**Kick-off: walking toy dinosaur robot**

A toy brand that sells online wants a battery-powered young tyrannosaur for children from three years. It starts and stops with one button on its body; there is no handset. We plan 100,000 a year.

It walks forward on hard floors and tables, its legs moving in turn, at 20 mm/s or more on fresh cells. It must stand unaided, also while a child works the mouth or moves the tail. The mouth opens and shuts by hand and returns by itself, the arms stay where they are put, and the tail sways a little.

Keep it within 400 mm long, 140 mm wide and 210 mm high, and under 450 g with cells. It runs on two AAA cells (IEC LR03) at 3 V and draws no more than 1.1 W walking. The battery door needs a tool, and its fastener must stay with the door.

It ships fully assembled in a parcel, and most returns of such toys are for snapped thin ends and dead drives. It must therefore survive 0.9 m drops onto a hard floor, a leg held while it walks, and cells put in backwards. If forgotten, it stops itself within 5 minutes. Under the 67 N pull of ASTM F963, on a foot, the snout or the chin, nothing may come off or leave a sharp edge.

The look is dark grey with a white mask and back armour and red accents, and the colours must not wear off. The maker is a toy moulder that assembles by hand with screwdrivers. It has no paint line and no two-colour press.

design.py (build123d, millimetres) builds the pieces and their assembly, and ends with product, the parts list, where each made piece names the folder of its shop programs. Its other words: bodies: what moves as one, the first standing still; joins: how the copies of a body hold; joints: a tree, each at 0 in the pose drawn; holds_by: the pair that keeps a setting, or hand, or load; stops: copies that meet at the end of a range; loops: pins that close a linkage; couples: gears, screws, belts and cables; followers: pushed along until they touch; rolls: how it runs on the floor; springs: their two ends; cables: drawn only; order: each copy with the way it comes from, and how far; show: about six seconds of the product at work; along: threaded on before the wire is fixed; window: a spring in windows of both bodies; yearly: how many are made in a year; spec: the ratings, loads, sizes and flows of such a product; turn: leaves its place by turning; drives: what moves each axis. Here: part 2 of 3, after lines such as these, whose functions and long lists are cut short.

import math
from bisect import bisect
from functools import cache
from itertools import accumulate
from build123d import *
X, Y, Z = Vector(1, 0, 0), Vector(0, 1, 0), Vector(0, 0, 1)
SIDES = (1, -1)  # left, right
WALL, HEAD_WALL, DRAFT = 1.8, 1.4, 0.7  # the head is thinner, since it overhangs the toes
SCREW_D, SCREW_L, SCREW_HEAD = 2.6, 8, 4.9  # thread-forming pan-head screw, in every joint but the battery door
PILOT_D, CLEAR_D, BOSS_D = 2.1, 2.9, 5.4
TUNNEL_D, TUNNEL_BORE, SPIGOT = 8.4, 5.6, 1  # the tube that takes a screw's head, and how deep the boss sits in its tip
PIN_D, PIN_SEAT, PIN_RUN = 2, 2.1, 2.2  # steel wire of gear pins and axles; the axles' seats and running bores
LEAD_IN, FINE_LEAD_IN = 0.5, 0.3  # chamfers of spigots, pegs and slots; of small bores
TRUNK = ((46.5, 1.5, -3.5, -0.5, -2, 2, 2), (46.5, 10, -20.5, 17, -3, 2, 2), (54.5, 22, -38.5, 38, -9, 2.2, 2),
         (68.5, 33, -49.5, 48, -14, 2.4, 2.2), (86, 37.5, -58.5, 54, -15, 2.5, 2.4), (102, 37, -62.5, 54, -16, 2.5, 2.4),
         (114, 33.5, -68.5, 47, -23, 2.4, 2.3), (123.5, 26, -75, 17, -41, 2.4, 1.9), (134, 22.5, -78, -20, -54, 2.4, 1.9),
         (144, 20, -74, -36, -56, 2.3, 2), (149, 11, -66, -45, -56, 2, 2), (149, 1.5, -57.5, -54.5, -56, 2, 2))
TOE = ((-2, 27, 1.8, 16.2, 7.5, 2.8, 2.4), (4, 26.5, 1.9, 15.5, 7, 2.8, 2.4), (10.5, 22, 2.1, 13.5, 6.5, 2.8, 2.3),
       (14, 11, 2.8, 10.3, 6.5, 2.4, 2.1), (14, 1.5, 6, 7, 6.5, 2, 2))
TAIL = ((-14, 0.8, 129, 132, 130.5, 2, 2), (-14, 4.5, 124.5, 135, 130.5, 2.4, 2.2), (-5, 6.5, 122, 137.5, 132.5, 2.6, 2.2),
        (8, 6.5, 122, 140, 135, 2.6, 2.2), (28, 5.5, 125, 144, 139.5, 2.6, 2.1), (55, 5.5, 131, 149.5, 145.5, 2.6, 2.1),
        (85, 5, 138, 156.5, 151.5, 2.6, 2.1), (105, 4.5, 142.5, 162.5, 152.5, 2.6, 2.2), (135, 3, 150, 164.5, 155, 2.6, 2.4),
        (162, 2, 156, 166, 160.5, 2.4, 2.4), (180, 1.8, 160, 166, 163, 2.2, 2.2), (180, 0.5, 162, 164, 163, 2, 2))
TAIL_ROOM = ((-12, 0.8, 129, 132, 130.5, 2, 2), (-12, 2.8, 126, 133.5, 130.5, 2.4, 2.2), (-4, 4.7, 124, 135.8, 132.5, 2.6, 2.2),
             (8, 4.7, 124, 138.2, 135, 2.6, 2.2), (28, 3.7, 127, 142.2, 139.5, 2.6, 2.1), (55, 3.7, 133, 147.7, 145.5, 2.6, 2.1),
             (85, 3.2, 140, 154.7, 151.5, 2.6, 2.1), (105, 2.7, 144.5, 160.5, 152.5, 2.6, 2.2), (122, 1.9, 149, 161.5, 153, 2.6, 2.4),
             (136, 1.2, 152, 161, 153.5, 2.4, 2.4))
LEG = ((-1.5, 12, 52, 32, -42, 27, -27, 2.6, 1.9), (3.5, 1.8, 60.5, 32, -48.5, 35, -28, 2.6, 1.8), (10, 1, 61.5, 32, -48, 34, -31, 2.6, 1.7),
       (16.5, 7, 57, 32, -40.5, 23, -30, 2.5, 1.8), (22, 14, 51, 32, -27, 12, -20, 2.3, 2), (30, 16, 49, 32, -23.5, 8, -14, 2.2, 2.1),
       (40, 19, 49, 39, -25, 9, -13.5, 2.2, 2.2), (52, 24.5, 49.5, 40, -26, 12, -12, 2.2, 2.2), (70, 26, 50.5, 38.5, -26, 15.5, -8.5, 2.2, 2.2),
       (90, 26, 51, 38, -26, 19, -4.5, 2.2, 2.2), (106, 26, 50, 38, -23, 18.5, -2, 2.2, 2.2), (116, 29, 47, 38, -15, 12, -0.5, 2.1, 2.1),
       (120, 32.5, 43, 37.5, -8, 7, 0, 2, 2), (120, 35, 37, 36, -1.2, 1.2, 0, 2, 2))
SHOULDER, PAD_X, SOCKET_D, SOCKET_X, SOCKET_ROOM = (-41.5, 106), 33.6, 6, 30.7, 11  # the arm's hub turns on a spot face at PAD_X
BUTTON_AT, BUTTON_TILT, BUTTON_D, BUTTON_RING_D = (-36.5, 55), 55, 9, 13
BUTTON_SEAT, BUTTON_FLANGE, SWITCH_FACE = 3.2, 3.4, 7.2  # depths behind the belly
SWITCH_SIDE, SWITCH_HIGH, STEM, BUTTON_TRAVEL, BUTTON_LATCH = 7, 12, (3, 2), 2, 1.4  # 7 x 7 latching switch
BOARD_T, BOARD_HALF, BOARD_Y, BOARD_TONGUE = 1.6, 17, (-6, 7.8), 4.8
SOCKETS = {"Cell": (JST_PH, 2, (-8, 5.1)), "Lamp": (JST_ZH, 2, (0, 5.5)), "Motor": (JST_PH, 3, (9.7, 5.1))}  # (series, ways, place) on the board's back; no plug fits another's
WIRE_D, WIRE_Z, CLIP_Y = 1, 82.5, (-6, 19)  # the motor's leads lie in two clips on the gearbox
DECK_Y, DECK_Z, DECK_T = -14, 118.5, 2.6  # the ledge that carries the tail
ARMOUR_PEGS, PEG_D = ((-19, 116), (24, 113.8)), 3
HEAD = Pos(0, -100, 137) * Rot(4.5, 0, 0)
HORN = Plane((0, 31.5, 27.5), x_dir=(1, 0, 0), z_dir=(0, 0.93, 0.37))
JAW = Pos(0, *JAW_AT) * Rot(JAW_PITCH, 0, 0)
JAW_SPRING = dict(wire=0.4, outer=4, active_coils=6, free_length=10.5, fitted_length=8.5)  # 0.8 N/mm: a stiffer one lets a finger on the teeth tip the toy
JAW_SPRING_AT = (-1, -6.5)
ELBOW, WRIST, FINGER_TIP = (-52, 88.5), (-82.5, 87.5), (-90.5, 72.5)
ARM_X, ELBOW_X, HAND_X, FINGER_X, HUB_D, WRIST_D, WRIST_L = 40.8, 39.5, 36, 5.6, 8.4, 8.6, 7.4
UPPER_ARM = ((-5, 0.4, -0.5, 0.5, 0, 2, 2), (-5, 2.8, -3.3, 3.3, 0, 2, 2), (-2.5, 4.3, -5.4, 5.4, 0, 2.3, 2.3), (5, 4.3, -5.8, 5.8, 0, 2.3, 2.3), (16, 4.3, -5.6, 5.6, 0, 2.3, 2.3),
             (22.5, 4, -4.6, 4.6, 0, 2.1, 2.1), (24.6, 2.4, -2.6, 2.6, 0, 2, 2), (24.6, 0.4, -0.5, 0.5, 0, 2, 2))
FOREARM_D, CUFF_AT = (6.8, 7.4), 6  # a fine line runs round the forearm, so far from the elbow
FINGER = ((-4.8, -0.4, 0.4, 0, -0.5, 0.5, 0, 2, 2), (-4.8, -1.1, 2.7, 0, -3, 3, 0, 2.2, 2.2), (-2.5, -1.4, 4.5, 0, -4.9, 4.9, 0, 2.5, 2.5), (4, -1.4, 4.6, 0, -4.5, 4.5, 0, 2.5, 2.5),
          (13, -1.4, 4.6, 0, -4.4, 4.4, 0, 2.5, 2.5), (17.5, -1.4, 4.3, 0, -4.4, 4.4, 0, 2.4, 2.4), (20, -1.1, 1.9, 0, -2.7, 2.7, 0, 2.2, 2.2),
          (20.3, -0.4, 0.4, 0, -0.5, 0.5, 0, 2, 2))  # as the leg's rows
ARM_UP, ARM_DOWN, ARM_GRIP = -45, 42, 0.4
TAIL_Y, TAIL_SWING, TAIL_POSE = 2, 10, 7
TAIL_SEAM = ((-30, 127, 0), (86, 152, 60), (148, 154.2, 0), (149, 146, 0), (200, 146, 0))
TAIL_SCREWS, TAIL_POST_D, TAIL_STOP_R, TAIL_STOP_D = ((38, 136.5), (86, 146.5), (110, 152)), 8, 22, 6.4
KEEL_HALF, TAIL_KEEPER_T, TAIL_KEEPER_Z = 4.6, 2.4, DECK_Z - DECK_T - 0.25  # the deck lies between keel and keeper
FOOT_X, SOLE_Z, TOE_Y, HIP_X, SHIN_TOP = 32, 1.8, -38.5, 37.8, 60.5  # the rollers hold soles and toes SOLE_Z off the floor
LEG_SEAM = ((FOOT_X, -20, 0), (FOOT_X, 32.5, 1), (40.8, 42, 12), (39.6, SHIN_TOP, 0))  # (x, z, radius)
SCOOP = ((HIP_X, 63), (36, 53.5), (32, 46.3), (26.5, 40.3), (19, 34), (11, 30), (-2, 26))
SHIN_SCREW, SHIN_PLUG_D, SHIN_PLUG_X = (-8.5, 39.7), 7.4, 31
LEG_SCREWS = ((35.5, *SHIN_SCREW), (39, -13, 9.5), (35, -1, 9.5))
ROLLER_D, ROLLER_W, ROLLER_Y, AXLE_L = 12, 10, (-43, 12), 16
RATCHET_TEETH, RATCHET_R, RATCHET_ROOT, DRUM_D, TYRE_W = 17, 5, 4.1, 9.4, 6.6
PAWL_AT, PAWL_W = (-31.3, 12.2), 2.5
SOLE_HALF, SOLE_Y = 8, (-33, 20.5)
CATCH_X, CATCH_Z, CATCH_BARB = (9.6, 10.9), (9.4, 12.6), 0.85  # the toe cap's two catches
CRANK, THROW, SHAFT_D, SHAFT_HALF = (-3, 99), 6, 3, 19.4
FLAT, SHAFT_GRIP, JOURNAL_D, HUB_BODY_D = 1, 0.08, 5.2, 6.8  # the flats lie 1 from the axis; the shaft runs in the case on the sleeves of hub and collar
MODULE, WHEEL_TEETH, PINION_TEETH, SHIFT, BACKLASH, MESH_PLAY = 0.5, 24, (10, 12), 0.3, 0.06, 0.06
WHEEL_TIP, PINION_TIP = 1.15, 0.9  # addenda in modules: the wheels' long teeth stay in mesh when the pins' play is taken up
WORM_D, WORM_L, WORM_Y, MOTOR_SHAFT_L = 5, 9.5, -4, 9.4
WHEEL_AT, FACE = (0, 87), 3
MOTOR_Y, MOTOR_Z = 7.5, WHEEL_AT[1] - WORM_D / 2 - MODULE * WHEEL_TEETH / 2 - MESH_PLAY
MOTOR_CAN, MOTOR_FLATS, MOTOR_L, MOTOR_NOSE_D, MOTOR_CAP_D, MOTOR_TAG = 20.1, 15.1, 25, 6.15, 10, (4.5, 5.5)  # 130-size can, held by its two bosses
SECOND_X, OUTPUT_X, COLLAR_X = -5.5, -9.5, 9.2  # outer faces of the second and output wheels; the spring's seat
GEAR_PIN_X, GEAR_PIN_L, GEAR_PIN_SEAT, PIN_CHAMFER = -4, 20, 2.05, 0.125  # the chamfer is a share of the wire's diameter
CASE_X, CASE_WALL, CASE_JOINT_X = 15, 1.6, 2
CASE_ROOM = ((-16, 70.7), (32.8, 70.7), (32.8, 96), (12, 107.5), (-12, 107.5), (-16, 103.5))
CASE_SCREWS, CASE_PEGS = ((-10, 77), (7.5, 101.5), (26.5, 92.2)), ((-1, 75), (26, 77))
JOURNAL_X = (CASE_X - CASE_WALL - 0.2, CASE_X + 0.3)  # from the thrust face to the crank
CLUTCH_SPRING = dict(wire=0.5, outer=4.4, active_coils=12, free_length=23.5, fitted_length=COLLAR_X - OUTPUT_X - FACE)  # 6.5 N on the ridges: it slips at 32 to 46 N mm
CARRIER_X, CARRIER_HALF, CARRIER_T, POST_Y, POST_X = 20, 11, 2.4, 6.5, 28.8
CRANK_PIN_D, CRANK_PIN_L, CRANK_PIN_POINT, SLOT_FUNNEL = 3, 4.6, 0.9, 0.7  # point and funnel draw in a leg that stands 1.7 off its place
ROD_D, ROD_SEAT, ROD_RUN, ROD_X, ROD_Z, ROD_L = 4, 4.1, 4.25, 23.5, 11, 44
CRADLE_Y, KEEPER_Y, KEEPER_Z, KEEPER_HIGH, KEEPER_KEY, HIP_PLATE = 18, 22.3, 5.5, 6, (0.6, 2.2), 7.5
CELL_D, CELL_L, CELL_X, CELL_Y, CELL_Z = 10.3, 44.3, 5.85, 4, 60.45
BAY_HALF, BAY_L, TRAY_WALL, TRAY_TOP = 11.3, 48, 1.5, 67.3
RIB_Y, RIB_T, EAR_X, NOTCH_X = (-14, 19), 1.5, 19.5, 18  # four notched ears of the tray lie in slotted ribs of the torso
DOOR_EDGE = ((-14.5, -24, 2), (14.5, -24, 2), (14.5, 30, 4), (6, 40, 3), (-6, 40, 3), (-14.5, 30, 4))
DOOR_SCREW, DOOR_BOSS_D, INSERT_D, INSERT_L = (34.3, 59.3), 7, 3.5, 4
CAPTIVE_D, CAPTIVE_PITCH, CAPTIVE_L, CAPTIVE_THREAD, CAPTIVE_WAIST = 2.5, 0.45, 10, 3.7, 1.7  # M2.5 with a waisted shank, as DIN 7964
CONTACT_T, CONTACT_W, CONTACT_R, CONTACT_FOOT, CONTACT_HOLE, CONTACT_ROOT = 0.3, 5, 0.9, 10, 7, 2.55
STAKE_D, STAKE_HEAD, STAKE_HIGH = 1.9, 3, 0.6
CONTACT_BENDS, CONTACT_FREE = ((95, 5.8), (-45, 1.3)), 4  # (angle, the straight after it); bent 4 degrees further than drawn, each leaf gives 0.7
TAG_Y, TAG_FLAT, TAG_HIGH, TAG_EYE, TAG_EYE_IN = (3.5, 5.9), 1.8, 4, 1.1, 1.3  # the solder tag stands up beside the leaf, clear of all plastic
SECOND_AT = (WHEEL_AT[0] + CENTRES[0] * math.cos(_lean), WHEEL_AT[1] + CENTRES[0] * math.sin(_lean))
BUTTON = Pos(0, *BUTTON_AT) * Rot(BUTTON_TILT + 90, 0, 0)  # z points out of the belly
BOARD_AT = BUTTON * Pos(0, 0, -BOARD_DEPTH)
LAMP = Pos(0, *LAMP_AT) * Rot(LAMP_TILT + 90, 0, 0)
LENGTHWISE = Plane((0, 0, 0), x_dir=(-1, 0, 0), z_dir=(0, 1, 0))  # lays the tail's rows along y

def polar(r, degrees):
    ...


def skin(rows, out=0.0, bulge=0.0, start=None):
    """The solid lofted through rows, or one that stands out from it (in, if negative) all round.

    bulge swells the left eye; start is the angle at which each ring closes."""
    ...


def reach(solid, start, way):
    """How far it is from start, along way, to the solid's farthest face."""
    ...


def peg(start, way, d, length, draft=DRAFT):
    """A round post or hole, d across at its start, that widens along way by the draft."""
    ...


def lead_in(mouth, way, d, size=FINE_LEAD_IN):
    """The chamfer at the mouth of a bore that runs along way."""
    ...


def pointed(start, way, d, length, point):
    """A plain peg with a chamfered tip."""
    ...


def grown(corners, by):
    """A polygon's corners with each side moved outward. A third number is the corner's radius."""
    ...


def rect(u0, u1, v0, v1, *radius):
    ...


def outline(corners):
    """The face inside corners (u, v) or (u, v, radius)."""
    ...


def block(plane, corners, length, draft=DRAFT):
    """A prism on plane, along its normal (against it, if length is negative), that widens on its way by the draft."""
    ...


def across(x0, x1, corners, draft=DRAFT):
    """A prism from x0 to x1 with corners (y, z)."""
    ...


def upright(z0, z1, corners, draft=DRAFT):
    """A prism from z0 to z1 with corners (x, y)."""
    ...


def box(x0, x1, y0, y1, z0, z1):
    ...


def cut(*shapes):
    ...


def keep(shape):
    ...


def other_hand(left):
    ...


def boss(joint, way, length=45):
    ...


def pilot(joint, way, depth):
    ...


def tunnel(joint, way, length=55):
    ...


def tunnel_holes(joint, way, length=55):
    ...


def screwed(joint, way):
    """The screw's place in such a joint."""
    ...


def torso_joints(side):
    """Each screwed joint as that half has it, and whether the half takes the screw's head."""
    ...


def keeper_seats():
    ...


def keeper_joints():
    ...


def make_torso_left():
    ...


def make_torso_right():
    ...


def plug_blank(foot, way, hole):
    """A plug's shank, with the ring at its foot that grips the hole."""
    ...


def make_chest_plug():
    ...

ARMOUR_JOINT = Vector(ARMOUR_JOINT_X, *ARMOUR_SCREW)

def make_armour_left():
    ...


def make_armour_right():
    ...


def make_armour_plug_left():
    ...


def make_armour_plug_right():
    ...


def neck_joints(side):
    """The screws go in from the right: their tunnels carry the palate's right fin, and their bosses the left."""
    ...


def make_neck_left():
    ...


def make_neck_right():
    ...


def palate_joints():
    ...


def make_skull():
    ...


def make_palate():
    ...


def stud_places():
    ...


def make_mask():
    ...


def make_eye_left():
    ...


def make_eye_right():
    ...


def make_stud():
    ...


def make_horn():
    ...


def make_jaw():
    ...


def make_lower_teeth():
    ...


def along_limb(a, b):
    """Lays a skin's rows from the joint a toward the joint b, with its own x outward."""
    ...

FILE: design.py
@cache
def make_arm_left():
    shoulder, elbow, wrist = Vector(ARM_X, *SHOULDER), Vector(ELBOW_X, *ELBOW), Vector(HAND_X, *WRIST)
    finger = along_limb(wrist + X * FINGER_X, Vector(HAND_X + FINGER_X, *FINGER_TIP)) * skin(FINGER)
    with BuildPart() as whole:
        add(along_limb(shoulder, elbow) * skin(UPPER_ARM))
        add(Solid.make_cone(*(d / 2 for d in FOREARM_D), (wrist - elbow).length - 1, along_limb(elbow, wrist)))
        cuff = along_limb(elbow, wrist).offset(CUFF_AT)
        cut(Solid.make_cylinder(FOREARM_D[1] / 2, 0.5, cuff) - Solid.make_cylinder(FOREARM_D[0] / 2 - 0.15, 0.5, cuff))
        add(peg(wrist - X * (WRIST_L / 2), X, WRIST_D, WRIST_L, 0))
        add(peg(wrist - X * FINGER_X, X, WRIST_D - 1.8, 2 * FINGER_X, 0))
        add(finger)
        add(finger.mirror(Plane.YZ.offset(HAND_X)))
        add(peg((PAD_X + 0.05, *SHOULDER), X, HUB_D, ARM_X - PAD_X, 0))
        # a peg whose four soft ribs are squeezed in the socket, with a barb behind it
        add(peg((SOCKET_X - 0.1, *SHOULDER), X, SOCKET_D - 0.2, 6, 0))
        r = (SOCKET_D + ARM_GRIP) / 2
        add([Pos(0, *SHOULDER) * Rot(turn, 0, 0) * box(SOCKET_X - 0.1, PAD_X + 0.05, -0.3, 0.3, -r, r) for turn in (30, 120)])
        add(peg((SOCKET_X - 0.1, *SHOULDER), -X, SOCKET_D + 1.4, 2.4, -25))
    return whole.part


def make_arm_right():
    return other_hand(make_arm_left())


# Tail

def above_seam():
    return across(-20, 20, [*TAIL_SEAM, (TAIL_SEAM[-1][0], 180), (TAIL_SEAM[0][0], 180)], 0)


def below_seam():
    return across(-20, 20, [*TAIL_SEAM, (TAIL_SEAM[-1][0], 100), (TAIL_SEAM[0][0], 100)], 0)


def tail_joints():
    return [Vector(0, *at) for at in TAIL_SCREWS]


def make_tail():
    with BuildPart() as tail:
        add(LENGTHWISE * skin(TAIL))
        add(upright(DECK_Z + 0.05, 132, rect(-KEEL_HALF, KEEL_HALF, -6.5, TAIL_STOP_R + 5, KEEL_HALF - 0.3)))  # keel, pivot and stop post
        add([peg((0, y, TAIL_KEEPER_Z), Z, d, DECK_T + 1, 0) for y, d in ((0, TAIL_POST_D), (TAIL_STOP_R, TAIL_STOP_D))])
        with BuildPart(mode=Mode.SUBTRACT):
            add(LENGTHWISE * skin(TAIL_ROOM))
            add(upright(DECK_Z + WALL, 132, rect(WALL - KEEL_HALF, KEEL_HALF - WALL, 3, TAIL_STOP_R - 3, 1.5)))
            cut(*(peg(j + Z * SPIGOT, -Z, TUNNEL_D + 1.6, 25) for j in tail_joints()))
            add(above_seam())
        for j in tail_joints():
            cut(*tunnel_holes(j, -Z))
        cut(*(pilot((0, y, TAIL_KEEPER_Z), -Z, 6.8) for y in (0, TAIL_STOP_R)))
    return tail.part


def make_tail_ridge():
    with BuildPart() as ridge:
        add(LENGTHWISE * skin(TAIL))
        with BuildPart(mode=Mode.SUBTRACT):
            add(LENGTHWISE * skin(TAIL_ROOM))
            add(below_seam())
            cut(*(boss(j, -Z, 20) for j in tail_joints()))
        cut(*(pilot(j, -Z, 7.2) for j in tail_joints()))
    return ridge.part


def make_tail_keeper():
    with BuildPart() as keeper:
        with BuildSketch():
            SlotCenterPoint((0, TAIL_STOP_R / 2), (0, 0), TAIL_POST_D + 5)
            with Locations((0, 0), (0, TAIL_STOP_R)):
                Circle(CLEAR_D / 2, mode=Mode.SUBTRACT)
        extrude(amount=-TAIL_KEEPER_T)
    return keeper.part


# Legs and feet

def leg_skin(way, out=0.0):
    return skin(LEG, out, start=90 + 90 * way)


def scoop(inset=0.0):
    """The room that the leg leaves for the belly."""
    curve = Edge.make_spline([Vector(*p) for p in SCOOP])
    points = [curve @ (k / 8) + Z.cross(curve % (k / 8)) * inset for k in range(9)]
    edge = Edge.make_spline(points)
    rest = Wire.make_polygon([points[-1], (-10, points[-1].Y), (-10, 130), (points[0].X, 130), points[0]], close=False)
    return Solid.extrude(Plane.XZ.offset(-60) * Face(Wire([edge, *rest.edges()])), -Y * 120)


def beyond_seam(way, far=80):
    """All that lies past the seam, seen from the outer (1) or the inner (-1) shell."""
    rest = [(HIP_X, SHIN_TOP), (HIP_X, 140), (-far, 140), (-far, -20)] if way > 0 else [(-far, SHIN_TOP), (-far, 140), (far, 140), (far, -20)]
    return block(Plane.XZ.offset(-far), [*LEG_SEAM, *rest], 2 * far, 0)


def sole_cut(way, floor=0.0, front=0.0):
    corners = [(-60, -10), (60, -10), (60, SOLE_Z + floor), (TOE_Y + front, SOLE_Z + floor), (TOE_Y + front, 30), (-60, 30)]
    return across(FOOT_X - way, FOOT_X + way * 35, corners, 0.5)


AXLES = ((ROLLER_Y[0], ROLLER_D / 2), (ROLLER_Y[1], ROLLER_D / 2), PAWL_AT)
OUTRIGGER = [(ROLLER_Y[0] - 2.8, SOLE_Z + 1.9, 2.5), (TOE_Y + 1.5, SOLE_Z + 1.9, 0), (TOE_Y + 1.5, 9, 0), (ROLLER_Y[0] - 2.8, 9, 2.5)]  # carries the front axle inside the toe cap


def foot_openings(way, more=0.0):
    """For the sole, for roller and pawl, and for the toe cap's catches."""
    roller, catch, face = ROLLER_W / 2 + 0.25 + more, CATCH_X[1] + 0.1 + more, (TOE_Y - 1, TOE_Y + WALL + 0.4)
    return [upright(-1, SOLE_Z + 1.9, grown(rect(FOOT_X - SOLE_HALF, FOOT_X + SOLE_HALF, *SOLE_Y, 2), 0.15 + more), 0),
            across(FOOT_X + way * roller, FOOT_X - way, rect(*face, -1, 14.2 + more)),
            across(FOOT_X + way * catch, FOOT_X - way, rect(*face, CATCH_Z[0] - 0.15 - more, CATCH_Z[1] + 0.15 + more))]


def hip_joints():
    return [Vector(POST_X, CRANK[0] + end * POST_Y, CRANK[1]) for end in SIDES]


@cache
def leg_shell(way):
    """The left leg's outer (1) or inner (-1) shell."""
    inner, cheek = leg_skin(way, -WALL), FOOT_X + way * (ROLLER_W / 2 + 0.25)
    with BuildPart() as shell:
        add(leg_skin(way))
        cut(sole_cut(way))
        if way < 0:
            cut(scoop())
        with BuildPart(mode=Mode.SUBTRACT):
            add(inner)
            cut(sole_cut(way, 1.6, WALL))
            if way < 0:
                cut(scoop(WALL))
            add(beyond_seam(way))
            cut(*(boss(j, -X) if way > 0 else tunnel(j, -X) for j in LEG_SCREWS))
            cut(*(peg((cheek, *at), X * way, 4, 30, 0.5) for at in AXLES[1:]))
            cut(across(FOOT_X + way * SOLE_HALF, FOOT_X + way * 35, rect(ROLLER_Y[1] - 1.2, ROLLER_Y[1] + 1.2, SOLE_Z + 1, ROLLER_D / 2), 0.5))  # stands the heel's boss on the floor
            cut(*(across(FOOT_X + way * 6, FOOT_X + way * 35, rect(y, y + 1.2, SOLE_Z + 3.25, 8), 0.5) for y in (-24, -1.6)))  # hold the sole down
            if way > 0:
                cut(*(boss(j, -X) for j in hip_joints()))
                cut(*(across(POST_X + SPIGOT, 60, rect(j.Y - 0.7, j.Y + 0.7, j.Z - HIP_PLATE, j.Z + HIP_PLATE), 0.5) for j in hip_joints()))  # bear on the carrier
                cut(*(across(HIP_X + 0.5, 60, rect(j.Y - 0.6, j.Y + 0.6, j.Z - 16, j.Z + 10)) for j in hip_joints()))
                cut(across(HIP_X - 4, 60, rect(CRANK[0] - POST_Y, CRANK[0] + POST_Y, CRANK[1] - 0.6, CRANK[1] + 0.6)))
            else:
                cut(peg((SHIN_PLUG_X + 1.2, *SHIN_SCREW), -X, SHIN_PLUG_D + 2.8, 20))
        cut(*foot_openings(way))
        add(across(cheek, FOOT_X + way * (AXLE_L / 2 + 1.2), OUTRIGGER, -0.6))
        cut(*(peg((FOOT_X, *at), X * way, PIN_SEAT, AXLE_L / 2 + 0.2, 0) + lead_in((cheek, *at), X * way, PIN_SEAT) for at in AXLES))
        if way > 0:
            cut(*(pilot(j, -X, reach(inner, j, X) - 0.6) for j in [*LEG_SCREWS, *hip_joints()]))
        else:
            for j in LEG_SCREWS:
                cut(*tunnel_holes(j, -X))
            cut(peg((SHIN_PLUG_X, *SHIN_SCREW), -X, SHIN_PLUG_D, 20))
    return shell.part


def make_leg_left():
    return leg_shell(1)


def make_leg_right():
    return other_hand(leg_shell(1))


def make_shin_left():
    return leg_shell(-1)


def make_shin_right():
    return other_hand(leg_shell(-1))


def make_shin_plug():
    foot = (SHIN_PLUG_X, 0, SHIN_SCREW[1])
    with BuildPart() as plug:
        add(plug_blank(foot, -X, SHIN_PLUG_D))
        cut(scoop())
        with BuildPart(mode=Mode.SUBTRACT):
            add(peg(foot, -X, SHIN_PLUG_D - 2.6, 15, -1))
            cut(scoop(1.4))
    return plug.part


def roller_slot(more=0.0):
    """Where the front roller comes through the toe cap's underside."""
    half, front = ROLLER_W / 2 + 0.4 + more, TOE_Y - ROLLER_Y[0] + 6
    return across(-half, half, [(-1, -1), (-1, front - 2.2 + more), (4.4, front + 0.4 + more), (4.4, -1)], 0)


def make_toe_cap():
    """z points forward from the foot's front face, y up from the floor."""
    (inside, outside), behind = CATCH_X, -WALL - 0.15
    with BuildPart() as cap:
        add(skin(TOE))
        with BuildPart(mode=Mode.SUBTRACT):  # the fine line down its middle
            add(box(-0.25, 0.25, -1, 20, -1, 20))
            cut(skin(TOE, -0.25))
        with BuildPart(mode=Mode.SUBTRACT):
            add(skin(TOE, -1.5))
            cut(*(upright(0.05, 15, rect(side * inside, side * (outside + CATCH_BARB + 0.1), *CATCH_Z), 0.6) for side in SIDES))  # posts that bend
            cut(*(upright(0.05, 15, rect(side * (AXLE_L / 2 + 1.5), side * (AXLE_L / 2 + 2.7), 0, 7.6), 0.6) for side in SIDES))  # ribs that centre it on the outriggers
            add(box(-35, 35, -5, 25, -15, 0.05))
        hook = [(inside, 0.05), (outside, 0.05), (outside, behind), (outside + CATCH_BARB, behind), (outside + CATCH_BARB, behind - 0.3),
                (outside - 0.3, behind - 2.4), (inside, behind - 2.4)]
        add([block(Plane.XZ.offset(-CATCH_Z[1]), [(side * x, z) for x, z in hook], CATCH_Z[1] - CATCH_Z[0], 0) for side in SIDES])
        cut(roller_slot())
    return cap.part


def make_sole():
    with BuildPart() as sole:
        add(upright(0, WALL, rect(-SOLE_HALF, SOLE_HALF, *SOLE_Y, 2), 0))
        add([upright(WALL, WALL + 1.3, rect(side * (SOLE_HALF - 2.5), side * (SOLE_HALF + 2.5), -28, 4, 1), 0) for side in SIDES])
        with BuildSketch():
            with Locations((0, ROLLER_Y[1])):
                RectangleRounded(ROLLER_W + 1, ROLLER_D, 0.6)
        extrude(amount=WALL, mode=Mode.SUBTRACT)
    return sole.part


def make_roller():
    with BuildPart() as roller:
        add([peg((0, 0, ROLLER_W / 2), way, ROLLER_D, ROLLER_W / 2, -1) for way in (Z, -Z)])
        rims = roller.edges().filter_by(GeomType.CIRCLE).sort_by(Axis.Z)
        chamfer([rims[0], rims[-1]], 0.5)
        for face, way in ((0, Z), (ROLLER_W, -Z)):
            with BuildPart(mode=Mode.SUBTRACT):
                add(peg((0, 0, face), way, ROLLER_D - 3, 4.2, -1))
                cut(peg((0, 0, face), way, PIN_RUN + 2.6, 4.2, 1))
        cut(peg((0, 0, 0), Z, PIN_RUN, ROLLER_W, 0))
    return roller.part


RATCHET_STEP, RATCHET_CATCH = 360 / RATCHET_TEETH, 80


def make_ratchet_roller():
    with BuildPart() as roller:
        add(peg((0, 0, 0), Z, DRUM_D - 0.06, TYRE_W + 0.2, 0.5))
        with BuildSketch(Plane.XY.offset(TYRE_W + 0.2)):
            Polygon(*(polar(r, RATCHET_CATCH + k * RATCHET_STEP + a) for k in range(RATCHET_TEETH) for r, a in ((RATCHET_ROOT, 0), (RATCHET_R, 0), (RATCHET_R, 3))), align=None)
        extrude(amount=ROLLER_W - TYRE_W - 0.2)
        with BuildPart(mode=Mode.SUBTRACT):
            add(peg((0, 0, 0), Z, DRUM_D - 2.2, 5, -1))
            cut(peg((0, 0, 0), Z, PIN_RUN + 2.2, 5, 1))
        cut(peg((0, 0, 0), Z, PIN_RUN, ROLLER_W, 0))
    return roller.part


def make_tyre():
    with BuildPart() as tyre:
        Cylinder(ROLLER_D / 2, TYRE_W, align=(Align.CENTER, Align.CENTER, Align.MIN))
        chamfer(tyre.edges().filter_by(GeomType.CIRCLE), 0.3)
        cut(peg((0, 0, 0), Z, DRUM_D - 0.5, TYRE_W, 0.5))  # stretched on by 5%
    return tyre.part


def make_pawl():
    """It hangs on its pin, and its nose lies on a tooth's ramp just behind the next tooth's face."""
    back, up = ROLLER_Y[0] - PAWL_AT[0], ROLLER_D / 2 - PAWL_AT[1]
    nose = [(1, 4.15), (1.3, 4.25), (2.6, 5.1), (6, 5.2), (-back, -up - 1.2), (-back, 1.2 - up), (3, 6.4), (1.3, 5.6)]
    with BuildPart() as pawl:
        add(peg((0, 0, 0), Z, PIN_RUN + 1.9, ROLLER_W - PAWL_W))
        add(peg((0, 0, ROLLER_W), -Z, PIN_RUN + 2.1, PAWL_W, 0))
        add(upright(ROLLER_W - PAWL_W, ROLLER_W, [(u + back, v + up) for u, v in nose], 0))
        cut(peg((0, 0, 0), Z, PIN_RUN, ROLLER_W, 0))
    return pawl.part


# Walking drive

def teeth(count, shift, addendum, turn):
    """The outline of an involute wheel, 20 degrees, with the middle of a tooth at turn."""
    pitch, pressure = MODULE * count / 2, math.radians(20)
    base, root, tip = pitch * math.cos(pressure), pitch + MODULE * (shift - 1.25), pitch + MODULE * (shift + addendum)
    involute = lambda r: math.tan(a := math.acos(min(base / r, 1))) - a
    half = lambda r: math.degrees((MODULE * (math.pi / 2 + 2 * shift * math.tan(pressure)) - BACKLASH) / (2 * pitch) + involute(pitch) - involute(r))
    radii, edges = (base, (2 * base + tip) / 3, tip), []
    for k in range(count):
        at = turn + k * 360 / count
        rise, fall = ([polar(r, at + flank * half(r)) for r in radii] for flank in (-1, 1))
        feet = [polar(root, a) for a in (at - half(base), at + half(base), at + 360 / count - half(base))]
        edges += [Edge.make_line(feet[0], rise[0]), Edge.make_three_point_arc(*rise), Edge.make_line(rise[2], fall[2]),
                  Edge.make_three_point_arc(*fall[::-1]), Edge.make_line(fall[0], feet[1]), Edge.make_line(feet[1], feet[2])]
    return Face(Wire(edges))


def bearing(a, b):
    return math.degrees(math.atan2(b[1] - a[1], b[0] - a[0]))


def make_worm():
    """Single start, right hand. The middle of a groove passes +x at the worm wheel's centre."""
    lead, slope = math.pi * MODULE, math.tan(math.radians(20))
    tip, root, width = WORM_D / 2 + MODULE, WORM_D / 2 - 1.25 * MODULE, lead / 2 + BACKLASH
    flank = [(r, width / 2 + (r - WORM_D / 2) * slope) for r in (root, tip + 0.1)]
    section = Plane.XZ * outline([*flank, *((r, -w) for r, w in flank[::-1])])
    groove = Solid.sweep(section, Wire([Edge.make_helix(lead, lead, WORM_D / 2)]), is_frenet=True)
    with BuildPart() as worm:
        add(Rot(0, 0, 40) * peg((0, 0, 0), Z, 2 * tip, WORM_L, 0))
        for k in range(-3, 4):
            cut(Pos(0, 0, WHEEL_AT[0] - WORM_Y + k * lead) * groove)
        cut(peg((0, 0, WORM_L), -Z, PIN_D - 0.05, WORM_Y + WORM_L + MOTOR_SHAFT_L - MOTOR_Y, 0))  # blind: the motor's shaft stops on its floor
        cut(lead_in((0, 0, WORM_L), -Z, PIN_D - 0.05))
    return worm.part


def make_worm_wheel():
    with BuildPart() as gear:
        extrude(teeth(WHEEL_TEETH, 0, 1, -90), amount=FACE / 2, dir=Z, both=True)
        extrude(teeth(PINION_TEETH[0], SHIFT, PINION_TIP, bearing(WHEEL_AT, SECOND_AT)), amount=0.5 - SECOND_X, dir=-Z)
        Hole(PIN_D / 2 + 0.06)
    return gear.part


def make_second_gear():
    with BuildPart() as gear:
        extrude(teeth(WHEEL_TEETH, -SHIFT, WHEEL_TIP, bearing(SECOND_AT, WHEEL_AT) + 180 / WHEEL_TEETH), amount=FACE, dir=Z)
        extrude(teeth(PINION_TEETH[1], SHIFT, PINION_TIP, bearing(SECOND_AT, CRANK)), amount=SECOND_X - OUTPUT_X + 0.5, dir=-Z)
        add(peg((0, 0, FACE / 2 + 0.5 - SECOND_X), -Z, 3.7, 5, 0.5))
        Hole(PIN_D / 2 + 0.06)
    return gear.part


def clutch_teeth(longer=0.0):
    """Six radial ridges with 45-degree flanks, standing on z = 0."""
    return [Rot(0, 0, 60 * k) * across(2.7 - longer, 4.3 + longer, [(-0.95, 0), (0.95, 0), (0.3, 0.65), (-0.3, 0.65)], 0) for k in range(6)]


def make_output_gear():
    with BuildPart() as gear:
        extrude(teeth(WHEEL_TEETH, -SHIFT, WHEEL_TIP, bearing(CRANK, SECOND_AT) + 180 / WHEEL_TEETH), amount=FACE, dir=Z)
        cut(*clutch_teeth(0.15))
        Hole(SHAFT_D / 2 + 0.06)
    return gear.part


def flat_bore(mouth, way):
    """The D-shaped bore that is pressed on the crankshaft, entered at that z along way. Its flat looks to +x."""
    bore = peg((0, 0, mouth), way, SHAFT_D - SHAFT_GRIP, 8, 0) - box(FLAT - SHAFT_GRIP / 2, SHAFT_D, -SHAFT_D, SHAFT_D, -20, 20)
    return [bore, peg((0, 0, mouth) + way * FINE_LEAD_IN, -way, SHAFT_D - SHAFT_GRIP, FINE_LEAD_IN, 45)]


def make_clutch_hub():
    """It stops on the end of the shaft's right flat, and its sleeve is the right journal."""
    thrust, end = (x + OUTPUT_X for x in JOURNAL_X)
    with BuildPart() as hub:
        add(peg((0, 0, 0), -Z, 9.4, 1.5, 0))
        add(peg((0, 0, 0), -Z, HUB_BODY_D, thrust, 0))
        add(pointed((0, 0, 0), -Z, JOURNAL_D, end, 0.2))
        add(clutch_teeth())
        cut(*flat_bore(0, -Z))
    return hub.part


def make_spring_collar():
    """It stops on the end of the shaft's left flat, and its sleeve is the left journal."""
    thrust, end = (x - COLLAR_X for x in JOURNAL_X)
    with BuildPart() as collar:
        add(peg((0, 0, 0), Z, HUB_BODY_D, thrust, 0))
        add(pointed((0, 0, 0), Z, JOURNAL_D, end, 0.2))
        cut(*flat_bore(0, Z))
    return collar.part


def coil(size):
    with BuildPart() as spring:
        Cylinder(size["outer"] / 2, size["fitted_length"], align=(Align.CENTER, Align.CENTER, Align.MIN))
        Hole(size["outer"] / 2 - size["wire"])
    return spring.part


def make_clutch_spring():
    return coil(CLUTCH_SPRING)


def make_jaw_spring():
    return coil(JAW_SPRING)


def wire_pin(d, length):
    with BuildPart() as pin:
        Cylinder(d / 2, length)
        chamfer(pin.edges().filter_by(GeomType.CIRCLE), PIN_CHAMFER * d)
    return pin.part


SHAFT_FLATS = ((-SHAFT_HALF, OUTPUT_X - FINE_LEAD_IN), (COLLAR_X + FINE_LEAD_IN, SHAFT_HALF))


def make_crankshaft():
    """A flat at each end, both on one side. The output gear and the spring ride on the plain middle."""
    with BuildPart() as shaft:
        add(wire_pin(SHAFT_D, 2 * SHAFT_HALF))
        cut(*(box(FLAT, SHAFT_D, -SHAFT_D, SHAFT_D, *span) for span in SHAFT_FLATS))
    return shaft.part


def make_gear_pin():
    return wire_pin(PIN_D, GEAR_PIN_L)


def make_guide_rod():
    return wire_pin(ROD_D, ROD_L)


def make_axle():
    return wire_pin(PIN_D, AXLE_L)


def make_crank():
    """z points outward from the shaft's end. The pin stands square to the flat, so two cranks go on only 180 degrees apart; each stops on a journal's end."""
    long = SHAFT_HALF - JOURNAL_X[1]
    with BuildPart() as crank:
        add(peg((0, 0, 0), -Z, 2 * THROW + CRANK_PIN_D + 1, WALL, 0))
        add(peg((0, 0, 0), -Z, HUB_BODY_D, long, 0))
        cut(*flat_bore(-long, Z))
        add(pointed((0, THROW, 0), Z, CRANK_PIN_D, CRANK_PIN_L, CRANK_PIN_POINT))
    return crank.part


def make_carrier():
    """z points outward, x along the rods."""
    post, rod, lug = POST_X - CARRIER_X, ROD_X - CARRIER_X, ROD_RUN / 2 + 1.4
    with BuildPart() as carrier:
        add(upright(0, CARRIER_T, rect(-CARRIER_HALF, CARRIER_HALF, -ROD_Z - lug, ROD_Z + lug), 0))
        for level in SIDES:
            y = level * ROD_Z
            eye = [(y - lug + 0.05, CARRIER_T, 0), (y + lug - 0.05, CARRIER_T, 0), (y + lug - 0.1, rod + lug, lug - 0.3), (y - lug + 0.1, rod + lug, lug - 0.3)]
            add([upright(CARRIER_T, rod + lug + 1, rect(end * (CARRIER_HALF - 5), end * CARRIER_HALF, y - 5, y + 5), -1) & across(-12, 12, eye, 0) for end in SIDES])
        joints = [Vector(end * POST_Y, 0, post) for end in SIDES]
        add([tunnel(j, -Z, post + SPIGOT) for j in joints])
        add([upright(post + SPIGOT, 2, rect(j.X - 0.8, j.X + 0.8, lug - ROD_Z - 0.3, ROD_Z - lug + 0.3)) for j in joints])  # buttresses
        for j in joints:
            cut(*tunnel_holes(j, -Z))
        cut(*(peg((-CARRIER_HALF, level * ROD_Z, rod), X, ROD_RUN, 2 * CARRIER_HALF, 0) for level in SIDES))
        cut(*(lead_in((end * CARRIER_HALF, level * ROD_Z, rod), X * -end, ROD_RUN) for end in SIDES for level in SIDES))
        with BuildSketch():
            SlotCenterToCenter(2 * THROW + 1, CRANK_PIN_D + 0.25, rotation=90)
        extrude(amount=CARRIER_T, mode=Mode.SUBTRACT)
        with BuildSketch():
            SlotCenterToCenter(2 * THROW + 1, CRANK_PIN_D + 0.25 + 2 * SLOT_FUNNEL, rotation=90)
        extrude(amount=SLOT_FUNNEL, taper=45, mode=Mode.SUBTRACT)
    return carrier.part


def make_rod_keeper():
    """A channel that bridges both rods' cradles. It sits on a key, and has a screw beside each rod."""
    half, long, (wide, key) = KEEPER_Y - CRADLE_Y, ROD_Z + 1.6, KEEPER_KEY
    with BuildPart() as keeper:
        add(upright(0, KEEPER_HIGH, rect(-half, half, -long, long), -0.6))
        cut(upright(WALL, KEEPER_HIGH + 0.5, rect(1.6 - half, half - 1.6, -long - 1, long + 1), 0.6))
        cut(*(peg((0, level * KEEPER_Z, 0), Z, CLEAR_D, WALL, 0) for level in SIDES))
        slot = grown(rect(-wide, wide, -key, key), 0.1)
        cut(upright(0, WALL, slot, 0), upright(FINE_LEAD_IN, 0, slot, 45))
    return keeper.part


def case_openings(more=0.0):
    """What opens across the gearbox's seam: the motor's end cap and tags."""
    rear, (x, z) = CASE_ROOM[1][0] - 0.5, MOTOR_TAG
    return [peg((0, rear, MOTOR_Z), Y, MOTOR_CAP_D + 0.2 + more, CASE_WALL + 1, 0),
            across(x + 1 + more / 2, -1, rect(rear, rear + CASE_WALL + 1, MOTOR_Z + z - 1.5 - more / 2, MOTOR_Z + z + 1.5 + more / 2), 0)]

def gearbox_half(side):
    room = [(*c, 0.4) for c in CASE_ROOM]
    ends = {1: (FACE / 2 + 0.2, FACE / 2 + 0.7), -1: (0.7 - SECOND_X, 0.7 - OUTPUT_X)}[side]  # where the gears' bosses begin
    joints = [Vector(side * CASE_JOINT_X, *at) for at in CASE_SCREWS]
    with BuildPart() as half:
        add(across(CASE_X, 0, grown(room, CASE_WALL - 0.18)))
        with BuildPart(mode=Mode.SUBTRACT):
            add(across(CASE_X - CASE_WALL, 0, grown(CASE_ROOM, -0.16)))
            cut(*(peg((x, *at), X, 4.4, 15) for x, at in zip(ends, (WHEEL_AT, SECOND_AT))))
            cut(*(tunnel(j, X) if side > 0 else boss(j, -X) for j in joints))
            top = MOTOR_Z + MOTOR_FLATS / 2 + 0.2
            cut(across(0, 15, rect(MOTOR_Y - 1.4, MOTOR_Y - 0.1, 65, MOTOR_Z + 4.5), 0.5), across(0, 15, rect(MOTOR_Y + 3, 20, top, top + 1.3), 0.5))
        if side < 0:
            add([boss(j, -X, 3) for j in joints])
        else:  # clips for the motor's leads
            add([across(CASE_X + 3, CASE_X, rect(y, y + 2, WIRE_Z + up * (WIRE_D / 2 + 0.04), WIRE_Z + up * 1.8), 0.5) for y in CLIP_Y for up in SIDES])
        add([pointed((CASE_X, *at), X, PEG_D + 0.1, 3.5, LEAD_IN) for at in CASE_PEGS])
        cut(*case_openings(), peg((0, MOTOR_Y - 2, MOTOR_Z), Y, MOTOR_NOSE_D + 0.15, 2.5, 0))
        cut(peg((0, *CRANK), X, JOURNAL_D + 0.15, 20, 0), lead_in((CASE_X - CASE_WALL, *CRANK), X, JOURNAL_D + 0.15))
        for x, at in zip(ends, (WHEEL_AT, SECOND_AT)):
            cut(peg((0, *at), X, GEAR_PIN_SEAT, GEAR_PIN_L / 2 + side * GEAR_PIN_X + 0.1, 0), lead_in((x, *at), X, GEAR_PIN_SEAT))
        if side > 0:
            cut(*(peg((GEAR_PIN_X + GEAR_PIN_L / 2 + 1.5, *at), X, 2, 10, 1) for at in (WHEEL_AT, SECOND_AT)))  # cores the long bosses
        for j in joints:
            cut(*tunnel_holes(j, X) if side > 0 else [pilot(j, -X, 14)])
        if side < 0:
            mirror(about=Plane.YZ, mode=Mode.REPLACE)
    return half.part


def make_gearbox_left():
    return gearbox_half(1)


def make_gearbox_right():
    return gearbox_half(-1)



BAY_Y = (CELL_Y - BAY_L / 2, CELL_Y + BAY_L / 2)
DOOR_JOINT = Vector(0, *DOOR_SCREW)
INSERT_AT = Vector(0, DOOR_JOINT.Y, TRAY_TOP)


def contact_places():
    """Each leaf's root on the tray: the two single ones in front, then the bridge's two."""
    front = [Pos(side * CELL_X, BAY_Y[0] + CONTACT_ROOT, TRAY_TOP) * Rot(0, 0, -90) for side in SIDES]
    return front + [Pos(side * CELL_X, BAY_Y[1] - CONTACT_ROOT, TRAY_TOP) * Rot(0, 0, 90) for side in SIDES]


def leaf_slots():
    return [place * box(-1, 2.1, -CONTACT_W / 2 - 0.2, CONTACT_W / 2 + 0.2, -TRAY_WALL - 0.1, 1) for place in contact_places()]


def battery_tray(staked):
    """The tray as it is moulded, or with its four pegs staked over the contacts."""
    bay, ceiling = rect(-BAY_HALF, BAY_HALF, *BAY_Y), TRAY_TOP - TRAY_WALL
    with BuildPart() as tray:
        add(upright(46, ceiling, grown(bay, TRAY_WALL - 0.17), 0.5))
        keep(skin(TRUNK, -WALL - 0.1))
        cut(upright(ceiling, 45, bay, 0.5), upright(54.6, 45, rect(-4.6, 4.6, BAY_Y[0] - 2, BAY_Y[0] + 1)))  # the bay, and a notch for the door's tab
        add(upright(ceiling, TRAY_TOP, grown(bay, TRAY_WALL + 0.3), 0))
        notch = [(EAR_X, RIB_T / 2 + LEAD_IN), (EAR_X - LEAD_IN, RIB_T / 2), (NOTCH_X, RIB_T / 2)]
        ear = [(BAY_HALF, 5), (EAR_X, 3.5), *notch, *((x, -y) for x, y in notch[::-1]), (EAR_X, -3.5), (BAY_HALF, -5)]
        add([upright(ceiling, TRAY_TOP, [(side * x, at + y) for x, y in ear], 0) for side in SIDES for at in RIB_Y])
        add(upright(CELL_Z - 2, ceiling, rect(-0.5, 0.5, BAY_Y[0] + 6, BAY_Y[1] - 6)))  # parts the cells
        # the door screw's boss hangs on the ceiling, and on two full-height ribs to the rear wall
        add(peg(DOOR_JOINT, Z, DOOR_BOSS_D, ceiling - DOOR_JOINT.Z))
        r, rear = DOOR_BOSS_D / 2 + 0.3, DOOR_JOINT.Y + DOOR_BOSS_D / 2 + 0.3
        add(upright(ceiling, TRAY_TOP, [(-10, BAY_Y[1] + 1, 0), (10, BAY_Y[1] + 1, 0), (r, rear, 2), (-r, rear, 2)], 0))
        add([upright(DOOR_JOINT.Z + 0.3, ceiling, rect(side * 1.8, side * 3.1, BAY_Y[1] + 1, DOOR_JOINT.Y)) for side in SIDES])
        cut(peg(DOOR_JOINT, Z, CLEAR_D, 9, 0), lead_in(DOOR_JOINT, Z, CLEAR_D, 0.8), peg(INSERT_AT, -Z, INSERT_D, INSERT_L, 0), *leaf_slots())
        for place in contact_places():
            add(place * peg((-CONTACT_HOLE, 0, 0), Z, STAKE_D, CONTACT_T + (0 if staked else STAKE_HIGH * (STAKE_HEAD / STAKE_D) ** 2), 0))
            if staked:
                add(place * peg((-CONTACT_HOLE, 0, CONTACT_T), Z, STAKE_HEAD, STAKE_HIGH, 0))
    return tray.part


def make_battery_tray():
    return battery_tray(True)


def door_tab():
    """Tucks inside the belly at the door's front edge."""
    edge = DOOR_EDGE[0][1]
    inside = lambda y: 60 - reach(skin(TRUNK, -WALL), (4, y, 60), -Z)
    near, far = inside(edge + 2.5), inside(edge - 2)
    return across(-4, 4, [(edge + 2.2, near - 0.8), (edge, near - 0.3), (edge, inside(edge) + 0.15), (edge - 2, far + 0.15), (edge - 2, far + 1.4), (edge + 2.2, near + 1.4)], 0)


def make_battery_door():
    with BuildPart() as door:
        add(upright(40, 70, DOOR_EDGE, 0))
        keep(skin(TRUNK))
        with BuildPart(mode=Mode.SUBTRACT):
            add(skin(TRUNK, -WALL))
            cut(peg(DOOR_JOINT, -Z, TUNNEL_D, 20))
            cut(*(upright(CELL_Z - CELL_D / 2 - 0.2, 40, rect(-9, 9, y - 0.5, y + 0.5)) for y in (-10, 16)))  # keep the cells in
        add(door_tab())
        # The hole is tapped M2.5. The screw is wound through it once; its waist then slides there, so it leaves the insert but not the door.
        cut(peg(DOOR_JOINT, -Z, CAPTIVE_D, WALL, 0), tunnel_holes(DOOR_JOINT, -Z)[-1])
    return door.part


def bent(x, bends, y0, y1):
    """A strip that leaves the foot at x and follows bends, each (angle downward, the straight after it)."""
    point, heading, sides = Vector(x, CONTACT_T / 2), 0, ([], [])
    at = lambda p, angle, off: p + Vector(polar(off, angle + 90))
    for angle, straight in bends:
        radius = math.copysign(CONTACT_R + CONTACT_T / 2, angle)
        centre = at(point, heading, -radius)
        point = at(centre, heading - angle, radius)
        end = point + Vector(polar(straight, heading - angle))
        for edges, off in zip(sides, (-CONTACT_T / 2, CONTACT_T / 2)):
            edges.append(Edge.make_three_point_arc(*(at(centre, heading - angle * share, radius + off) for share in (0, 0.5, 1))))
            edges.append(Edge.make_line(at(point, heading - angle, off), at(end, heading - angle, off)))
        point, heading = end, heading - angle
    ends = [Edge.make_line((x, 0), (x, CONTACT_T)), Edge.make_line(sides[0][-1] @ 1, sides[1][-1] @ 1)]
    return Solid.extrude(Plane.XZ.offset(-y1) * Face(Wire([*sides[0], *sides[1], *ends])), -Y * (y1 - y0))


TAG_BEND = ((-90, TAG_HIGH),)
TAG_EYE_AT = Vector(TAG_FLAT + CONTACT_R, sum(TAG_Y) / 2, CONTACT_T + CONTACT_R + TAG_HIGH - TAG_EYE_IN)


def contact_foot(leaves):
    """The flat foot's corners: one strip for each leaf or tag, joined behind."""
    half = CONTACT_W / 2
    if len(leaves) == 1:
        a, b = TAG_Y
        return [(0, -half), (0, half), (-2, half), (-2, a), (TAG_FLAT, a), (TAG_FLAT, b), (-CONTACT_FOOT, b), (-CONTACT_FOOT, -half)]
    a, b = leaves
    return [(0, a - half), (0, a + half), (-2, a + half), (-2, b - half), (0, b - half), (0, b + half), (-CONTACT_FOOT, b + half), (-CONTACT_FOOT, a - half)]


def contact(leaves):
    """Each sprung leaf leans toward its cell and ends in a lead-in. A contact with one leaf has a solder tag."""
    with BuildPart() as strip:
        extrude(outline(contact_foot(leaves)), amount=CONTACT_T)
        add([bent(0, CONTACT_BENDS, y - CONTACT_W / 2, y + CONTACT_W / 2) for y in leaves])
        with Locations(*((-CONTACT_HOLE, y, CONTACT_T) for y in leaves)):
            Hole(1, CONTACT_T)
        if len(leaves) == 1:
            add(bent(TAG_FLAT, TAG_BEND, *TAG_Y))
            cut(peg(TAG_EYE_AT, X, TAG_EYE, CONTACT_T, 0))
    return strip.part


def make_cell_contact():
    return contact((0,))


def make_bridge_contact():
    return contact((-CELL_X, CELL_X))


def stem(z0, z1, more=0.0):
    x, y = (v / 2 + more for v in STEM)
    return box(-x, x, -y, y, z0, z1)


def make_button():
    with BuildPart() as button:
        add(peg((0, 0, -BUTTON_FLANGE), Z, BUTTON_D, BUTTON_FLANGE - 0.6, 0))
        fillet(button.edges().sort_by(Axis.Z)[-1], 0.7)
        add(peg((0, 0, -BUTTON_FLANGE), -Z, BUTTON_D + 2, 1.3, 0))  # the flange keeps it on the stem, however loose the fit comes out
        cut(peg((0, 0, -1.4), Z, 3, 1, 35))
        cut(stem(-6, SWITCH_HIGH - SWITCH_SIDE - SWITCH_FACE, -0.04))
    return button.part


def board_edge():
    """A tongue at each end enters a post of the torso; the upper corners are cut to lead past the chest screw's tunnel."""
    x, (low, high), t, c = BOARD_HALF, BOARD_Y, BOARD_TONGUE / 2, 0.8
    end = [(x, low), (x, -t), (x + 2.5 - c, -t), (x + 2.5, c - t), (x + 2.5, t - c), (x + 2.5 - c, t), (x, t), (x, high - 2 * c), (x - 2 * c, high)]
    return end + [(-u, v) for u, v in end[::-1]]


def make_board():
    with BuildPart() as board:
        extrude(outline(board_edge()), amount=BOARD_T)
    return board.part


# Bought parts

def make_switch():  # its six pins and its latch are left out
    with BuildPart() as switch:
        Box(SWITCH_SIDE, SWITCH_SIDE, SWITCH_SIDE, align=(Align.CENTER, Align.CENTER, Align.MIN))
        cut(stem(2, SWITCH_SIDE, 0.05), stem(2, 4 + BUTTON_TRAVEL, 0.75))
    return switch.part


def make_switch_plunger():
    with BuildPart() as plunger:
        add([stem(2 + BUTTON_TRAVEL, SWITCH_HIGH), stem(2 + BUTTON_TRAVEL, 4 + BUTTON_TRAVEL, 0.7)])
    return plunger.part


def plug_body(name, more, z0, z1):
    """A plug's housing without its key, or with more, the socket round it. Both hang under z = 0, about the middle of their pins."""
    series, ways, _ = SOCKETS[name]
    x, y = (series["pitch"] * (ways - 1) + series["ends"]) / 2 - 0.5 + more, series["deep"] / 2 - 0.5 + more
    return box(-x, x, -y - series["off"], y - series["off"], -z1, -z0)


def plug_key(name, more):
    series = SOCKETS[name][0]
    return box(-0.5 - more, 0.5 + more, 0, series["deep"] / 2 - series["off"], -series["high"], -1.5)


def socket(name):  # its pins are left out
    high = SOCKETS[name][0]["high"]
    with BuildPart() as housing:
        add(plug_body(name, 0.5, 0, high))
        cut(plug_body(name, 0, 1.5, high), plug_key(name, 0.1))
    return housing.part


def plug(name):  # its crimped contacts are left out
    series = SOCKETS[name][0]
    with BuildPart() as housing:
        add([plug_body(name, 0.02, 1.5, series["high"]), plug_body(name, 0.45, series["high"], series["mated"]), plug_key(name, 0)])
    return housing.part


def make_cell_socket():
    return socket("Cell")


def make_cell_plug():
    return plug("Cell")


def make_motor_socket():
    return socket("Motor")


def make_motor_plug():
    return plug("Motor")


def make_lamp_socket():
    return socket("Lamp")


def make_lamp_plug():
    return plug("Lamp")


def make_lamp():
    with BuildPart() as lamp:
        Cylinder(1.5, 5.16, align=(Align.CENTER, Align.CENTER, Align.MIN))
        fillet(lamp.edges().sort_by(Axis.Z)[-1], 1.49)
        add([peg((0, 0, 0), Z, 3.8, 1, 0), box(-1.5, 1.5, -0.25, 0.25, -4, 0)])
    return lamp.part


def make_motor():
    with BuildPart() as motor:
        with BuildSketch():
            Circle(MOTOR_CAN / 2)
            Rectangle(MOTOR_CAN, MOTOR_FLATS, mode=Mode.INTERSECT)
        extrude(amount=-MOTOR_L)
        add([peg((0, 0, 0), Z, MOTOR_NOSE_D, 1.7, 0), peg((0, 0, -MOTOR_L), -Z, MOTOR_CAP_D, 2.3, 0)])
        add([Pos(side * MOTOR_TAG[0], MOTOR_TAG[1], -MOTOR_L) * box(-0.15, 0.15, -1, 1, -4.5, 0) for side in SIDES])  # solder tags
        cut(peg((0, 0, 2), -Z, PIN_D + 0.06, MOTOR_L + 2, 0))
    return motor.part


def make_motor_shaft():
    with BuildPart() as shaft:
        add(peg((0, 0, MOTOR_SHAFT_L), -Z, PIN_D, MOTOR_L + MOTOR_SHAFT_L - 0.1, 0))
    return shaft.part


def make_cell():
    with BuildPart() as cell:
        add(peg((0, 0, 0), Z, CELL_D, CELL_L - 1.2, 0))
        chamfer(cell.edges().filter_by(GeomType.CIRCLE), 0.4)
        add(peg((0, 0, CELL_L - 1.2), Z, 3.7, 1.2, 0))
    return cell.part


def make_screw():
    with BuildPart() as screw:
        with BuildSketch(Plane.XZ):
            Polygon((0, -SCREW_L), (0.25, -SCREW_L), (SCREW_D / 2, 2.08 - SCREW_L), (SCREW_D / 2, 0), (SCREW_HEAD / 2, 0), (SCREW_HEAD / 2, 1.25), (1.65, 2.16), (0, 2.16), align=None)
        revolve(axis=Axis.Z)
        cut(box(-1.3, 1.3, -0.3, 0.3, 1, 3), box(-0.3, 0.3, -1.3, 1.3, 1, 3))
    return screw.part


def make_door_screw():
    r, waist, shank = CAPTIVE_D / 2, CAPTIVE_WAIST / 2, CAPTIVE_L - CAPTIVE_THREAD
    with BuildPart() as screw:
        with BuildSketch(Plane.XZ):
            Polygon((0, -CAPTIVE_L), (r - 0.3, -CAPTIVE_L), (r, 0.3 - CAPTIVE_L), (r, -shank), (waist, -shank), (waist, 0), (2.5, 0), (2.5, 0.95), (1.45, 2.1), (0, 2.1), align=None)
        revolve(axis=Axis.Z)
        cut(box(-1.3, 1.3, -0.3, 0.3, 1, 3), box(-0.3, 0.3, -1.3, 1.3, 1, 3))
    return screw.part


def make_insert():
    with BuildPart() as insert:
        Cylinder(INSERT_D / 2, INSERT_L, align=(Align.CENTER, Align.CENTER, Align.MAX))
        Hole(CAPTIVE_D / 2)
    return insert.part


# Places

def on_x(x, at, way=1):
    """Stands a round piece on an axis along x, through at (y, z); its own y stays up."""
    return Plane((x, *at), x_dir=(0, way, 0), z_dir=(way, 0, 0)).location


def mirrored(point, side):
    x, y, z = point
    return Vector(side * x, y, z)


TAIL_AT = Pos(0, TAIL_Y, 0) * Rot(0, 0, TAIL_POSE)
MOTOR_AT = Pos(0, MOTOR_Y, MOTOR_Z) * Rot(90, 0, 0)
LAMP_SEAT = LAMP * Pos(0, 0, -5.25)
SOCKET_AT = {name: BOARD_AT * Pos(*at) for name, (_, _, at) in SOCKETS.items()}

SCREWS = {
    "gearbox": [screwed((CASE_JOINT_X, *at), X) for at in CASE_SCREWS],
    "left foot": [screwed(j, -X) for j in LEG_SCREWS],
    "right foot": [screwed(mirrored(j, -1), X) for j in LEG_SCREWS],
    "left keepers": [screwed(j, -X) for j in keeper_joints()],
    "right keepers": [screwed(mirrored(j, -1), X) for j in keeper_joints()],
    "left hip": [screwed(j, -X) for j in hip_joints()],
    "right hip": [screwed(mirrored(j, -1), X) for j in hip_joints()],
    "palate": [HEAD * screwed(j, -Z) for j in palate_joints()],
    "neck": [screwed(j, -X) for j in neck_joints(1)],
    "tail": [TAIL_AT * screwed(j, -Z) for j in (*tail_joints(), *((0, y, TAIL_KEEPER_Z + WALL - TAIL_KEEPER_T) for y in (0, TAIL_STOP_R)))],
    "torso": [screwed(j, X if head else -X) for j, head in torso_joints(1)],
    "armour": [screwed(mirrored(ARMOUR_JOINT, side), X * side) for side in SIDES],
}

if __name__ == "__main__":
    stud, toe_cap, sole, shin_plug, screw, cell = make_stud(), make_toe_cap(), make_sole(), make_shin_plug(), make_screw(), make_cell()
    roller, ratchet_roller, tyre, pawl, axle = make_roller(), make_ratchet_roller(), make_tyre(), make_pawl(), make_axle()
    crank, carrier, guide_rod, rod_keeper, gear_pin, cell_contact = make_crank(), make_carrier(), make_guide_rod(), make_rod_keeper(), make_gear_pin(), make_cell_contact()
    assembly = Compound(children=[
        make_torso_right(),  # Torso right-1
        make_torso_left(),  # Torso left-1
        make_chest_plug(),  # Chest plug-1
        make_armour_left(),  # Armour left-1
        make_armour_right(),  # Armour right-1
        make_armour_plug_left(),  # Armour plug left-1
        make_armour_plug_right(),  # Armour plug right-1
        make_neck_left(),  # Neck left-1
        make_neck_right(),  # Neck right-1
        HEAD * make_skull(),  # Skull-1
        HEAD * make_palate(),  # Palate-1
        HEAD * make_mask(),  # Mask-1
        HEAD * make_eye_left(),  # Eye left-1
        HEAD * make_eye_right(),  # Eye right-1
        *[HEAD * place * stud for place in stud_places()],  # Stud
        HEAD * HORN.location * make_horn(),  # Horn-1
        JAW * make_jaw(),  # Jaw-1
        JAW * make_lower_teeth(),  # Lower teeth-1
        JAW * Pos(0, *JAW_SPRING_AT) * Rot(-90, 0, 0) * make_jaw_spring(),  # Jaw spring-1
        make_arm_left(),  # Arm left-1
        make_arm_right(),  # Arm right-1
        TAIL_AT * make_tail(),  # Tail-1
        TAIL_AT * make_tail_ridge(),  # Tail ridge-1
        TAIL_AT * Pos(0, 0, TAIL_KEEPER_Z) * make_tail_keeper(),  # Tail keeper-1
        make_leg_left(),  # Leg left-1
        make_leg_right(),  # Leg right-1
        make_shin_left(),  # Shin left-1
        make_shin_right(),  # Shin right-1
        *[Pos(0, SHIN_SCREW[0], 0) * Rot(0, 0, 90 - 90 * side) * shin_plug for side in SIDES],  # Shin plug
        *[Pos(side * FOOT_X, TOE_Y, 0) * Rot(90, 0, 0) * toe_cap for side in SIDES],  # Toe cap
        *[Pos(side * FOOT_X, 0, SOLE_Z) * sole for side in SIDES],  # Sole
        *[on_x(side * FOOT_X, at) * axle for side in SIDES for at in AXLES],  # Axle
        *[on_x(side * FOOT_X - ROLLER_W / 2, AXLES[0]) * ratchet_roller for side in SIDES],  # Ratchet roller
        *[on_x(side * FOOT_X - ROLLER_W / 2 + 0.2, AXLES[0]) * tyre for side in SIDES],  # Tyre
        *[on_x(side * FOOT_X - ROLLER_W / 2, AXLES[1]) * roller for side in SIDES],  # Roller
        *[on_x(side * FOOT_X - ROLLER_W / 2, PAWL_AT) * pawl for side in SIDES],  # Pawl
        *[on_x(side * CARRIER_X, CRANK, side) * carrier for side in SIDES],  # Carrier
        *[Pos(side * ROD_X, CRANK[0], CRANK[1] + level * ROD_Z) * Rot(90, 0, 0) * guide_rod for side in SIDES for level in SIDES],  # Guide rod
        *[on_x(side * j.X, (j.Y, j.Z), -side) * rod_keeper for side in SIDES for j in keeper_seats()],  # Rod keeper
        make_gearbox_left(),  # Gearbox left-1
        make_gearbox_right(),  # Gearbox right-1
        MOTOR_AT * make_motor(),  # Motor-1
        MOTOR_AT * make_motor_shaft(),  # Motor shaft-1
        Plane((0, WORM_Y, MOTOR_Z), x_dir=Z, z_dir=Y).location * make_worm(),  # Worm-1
        *[on_x(GEAR_PIN_X, at) * gear_pin for at in (WHEEL_AT, SECOND_AT)],  # Gear pin
        on_x(0, WHEEL_AT) * make_worm_wheel(),  # Worm wheel-1
        on_x(SECOND_X, SECOND_AT) * make_second_gear(),  # Second gear-1
        on_x(0, CRANK) * make_crankshaft(),  # Crankshaft-1
        on_x(OUTPUT_X, CRANK) * make_output_gear(),  # Output gear-1
        on_x(OUTPUT_X, CRANK) * make_clutch_hub(),  # Clutch hub-1
        on_x(OUTPUT_X + FACE, CRANK) * make_clutch_spring(),  # Clutch spring-1
        on_x(COLLAR_X, CRANK) * make_spring_collar(),  # Spring collar-1
        *[on_x(side * SHAFT_HALF, CRANK, side) * Rot(0, 0, 90 - 90 * side) * crank for side in SIDES],  # Crank
        make_battery_tray(),  # Battery tray-1
        Pos(INSERT_AT) * make_insert(),  # Insert-1
        make_battery_door(),  # Battery door-1
        screwed(DOOR_JOINT, -Z) * make_door_screw(),  # Door screw-1
        *[place * cell_contact for place in contact_places()[:2]],  # Cell contact
        Pos(CELL_X, 0, 0) * contact_places()[3] * make_bridge_contact(),  # Bridge contact-1
        *[Pos(side * CELL_X, CELL_Y + side * CELL_L / 2, CELL_Z) * Rot(90 * side, 0, 0) * cell for side in SIDES],  # Cell
        BOARD_AT * make_board(),  # Board-1
        BOARD_AT * Pos(0, 0, BOARD_T) * make_switch(),  # Switch-1
        BOARD_AT * Pos(0, 0, BOARD_T) * make_switch_plunger(),  # Switch plunger-1
        SOCKET_AT["Cell"] * make_cell_socket(),  # Cell socket-1
        SOCKET_AT["Cell"] * make_cell_plug(),  # Cell plug-1
        SOCKET_AT["Motor"] * make_motor_socket(),  # Motor socket-1
        SOCKET_AT["Motor"] * make_motor_plug(),  # Motor plug-1
        SOCKET_AT["Lamp"] * make_lamp_socket(),  # Lamp socket-1
        SOCKET_AT["Lamp"] * make_lamp_plug(),  # Lamp plug-1
        BUTTON * make_button(),  # Button-1
        LAMP_SEAT * make_lamp(),  # Lamp-1
        *[place * screw for places in SCREWS.values() for place in places],  # Screw
    ])


def listed(names, material, finish, **more):
    return {name: {"folder": name.lower().replace(" ", "_"), "material": material, "finish": finish, **more} for name in names.split(", ")}


def screws(*groups):
    names = [group for group, places in SCREWS.items() for _ in places]
    return [f"Screw-{k + 1}" for k, group in enumerate(names) if group in groups]
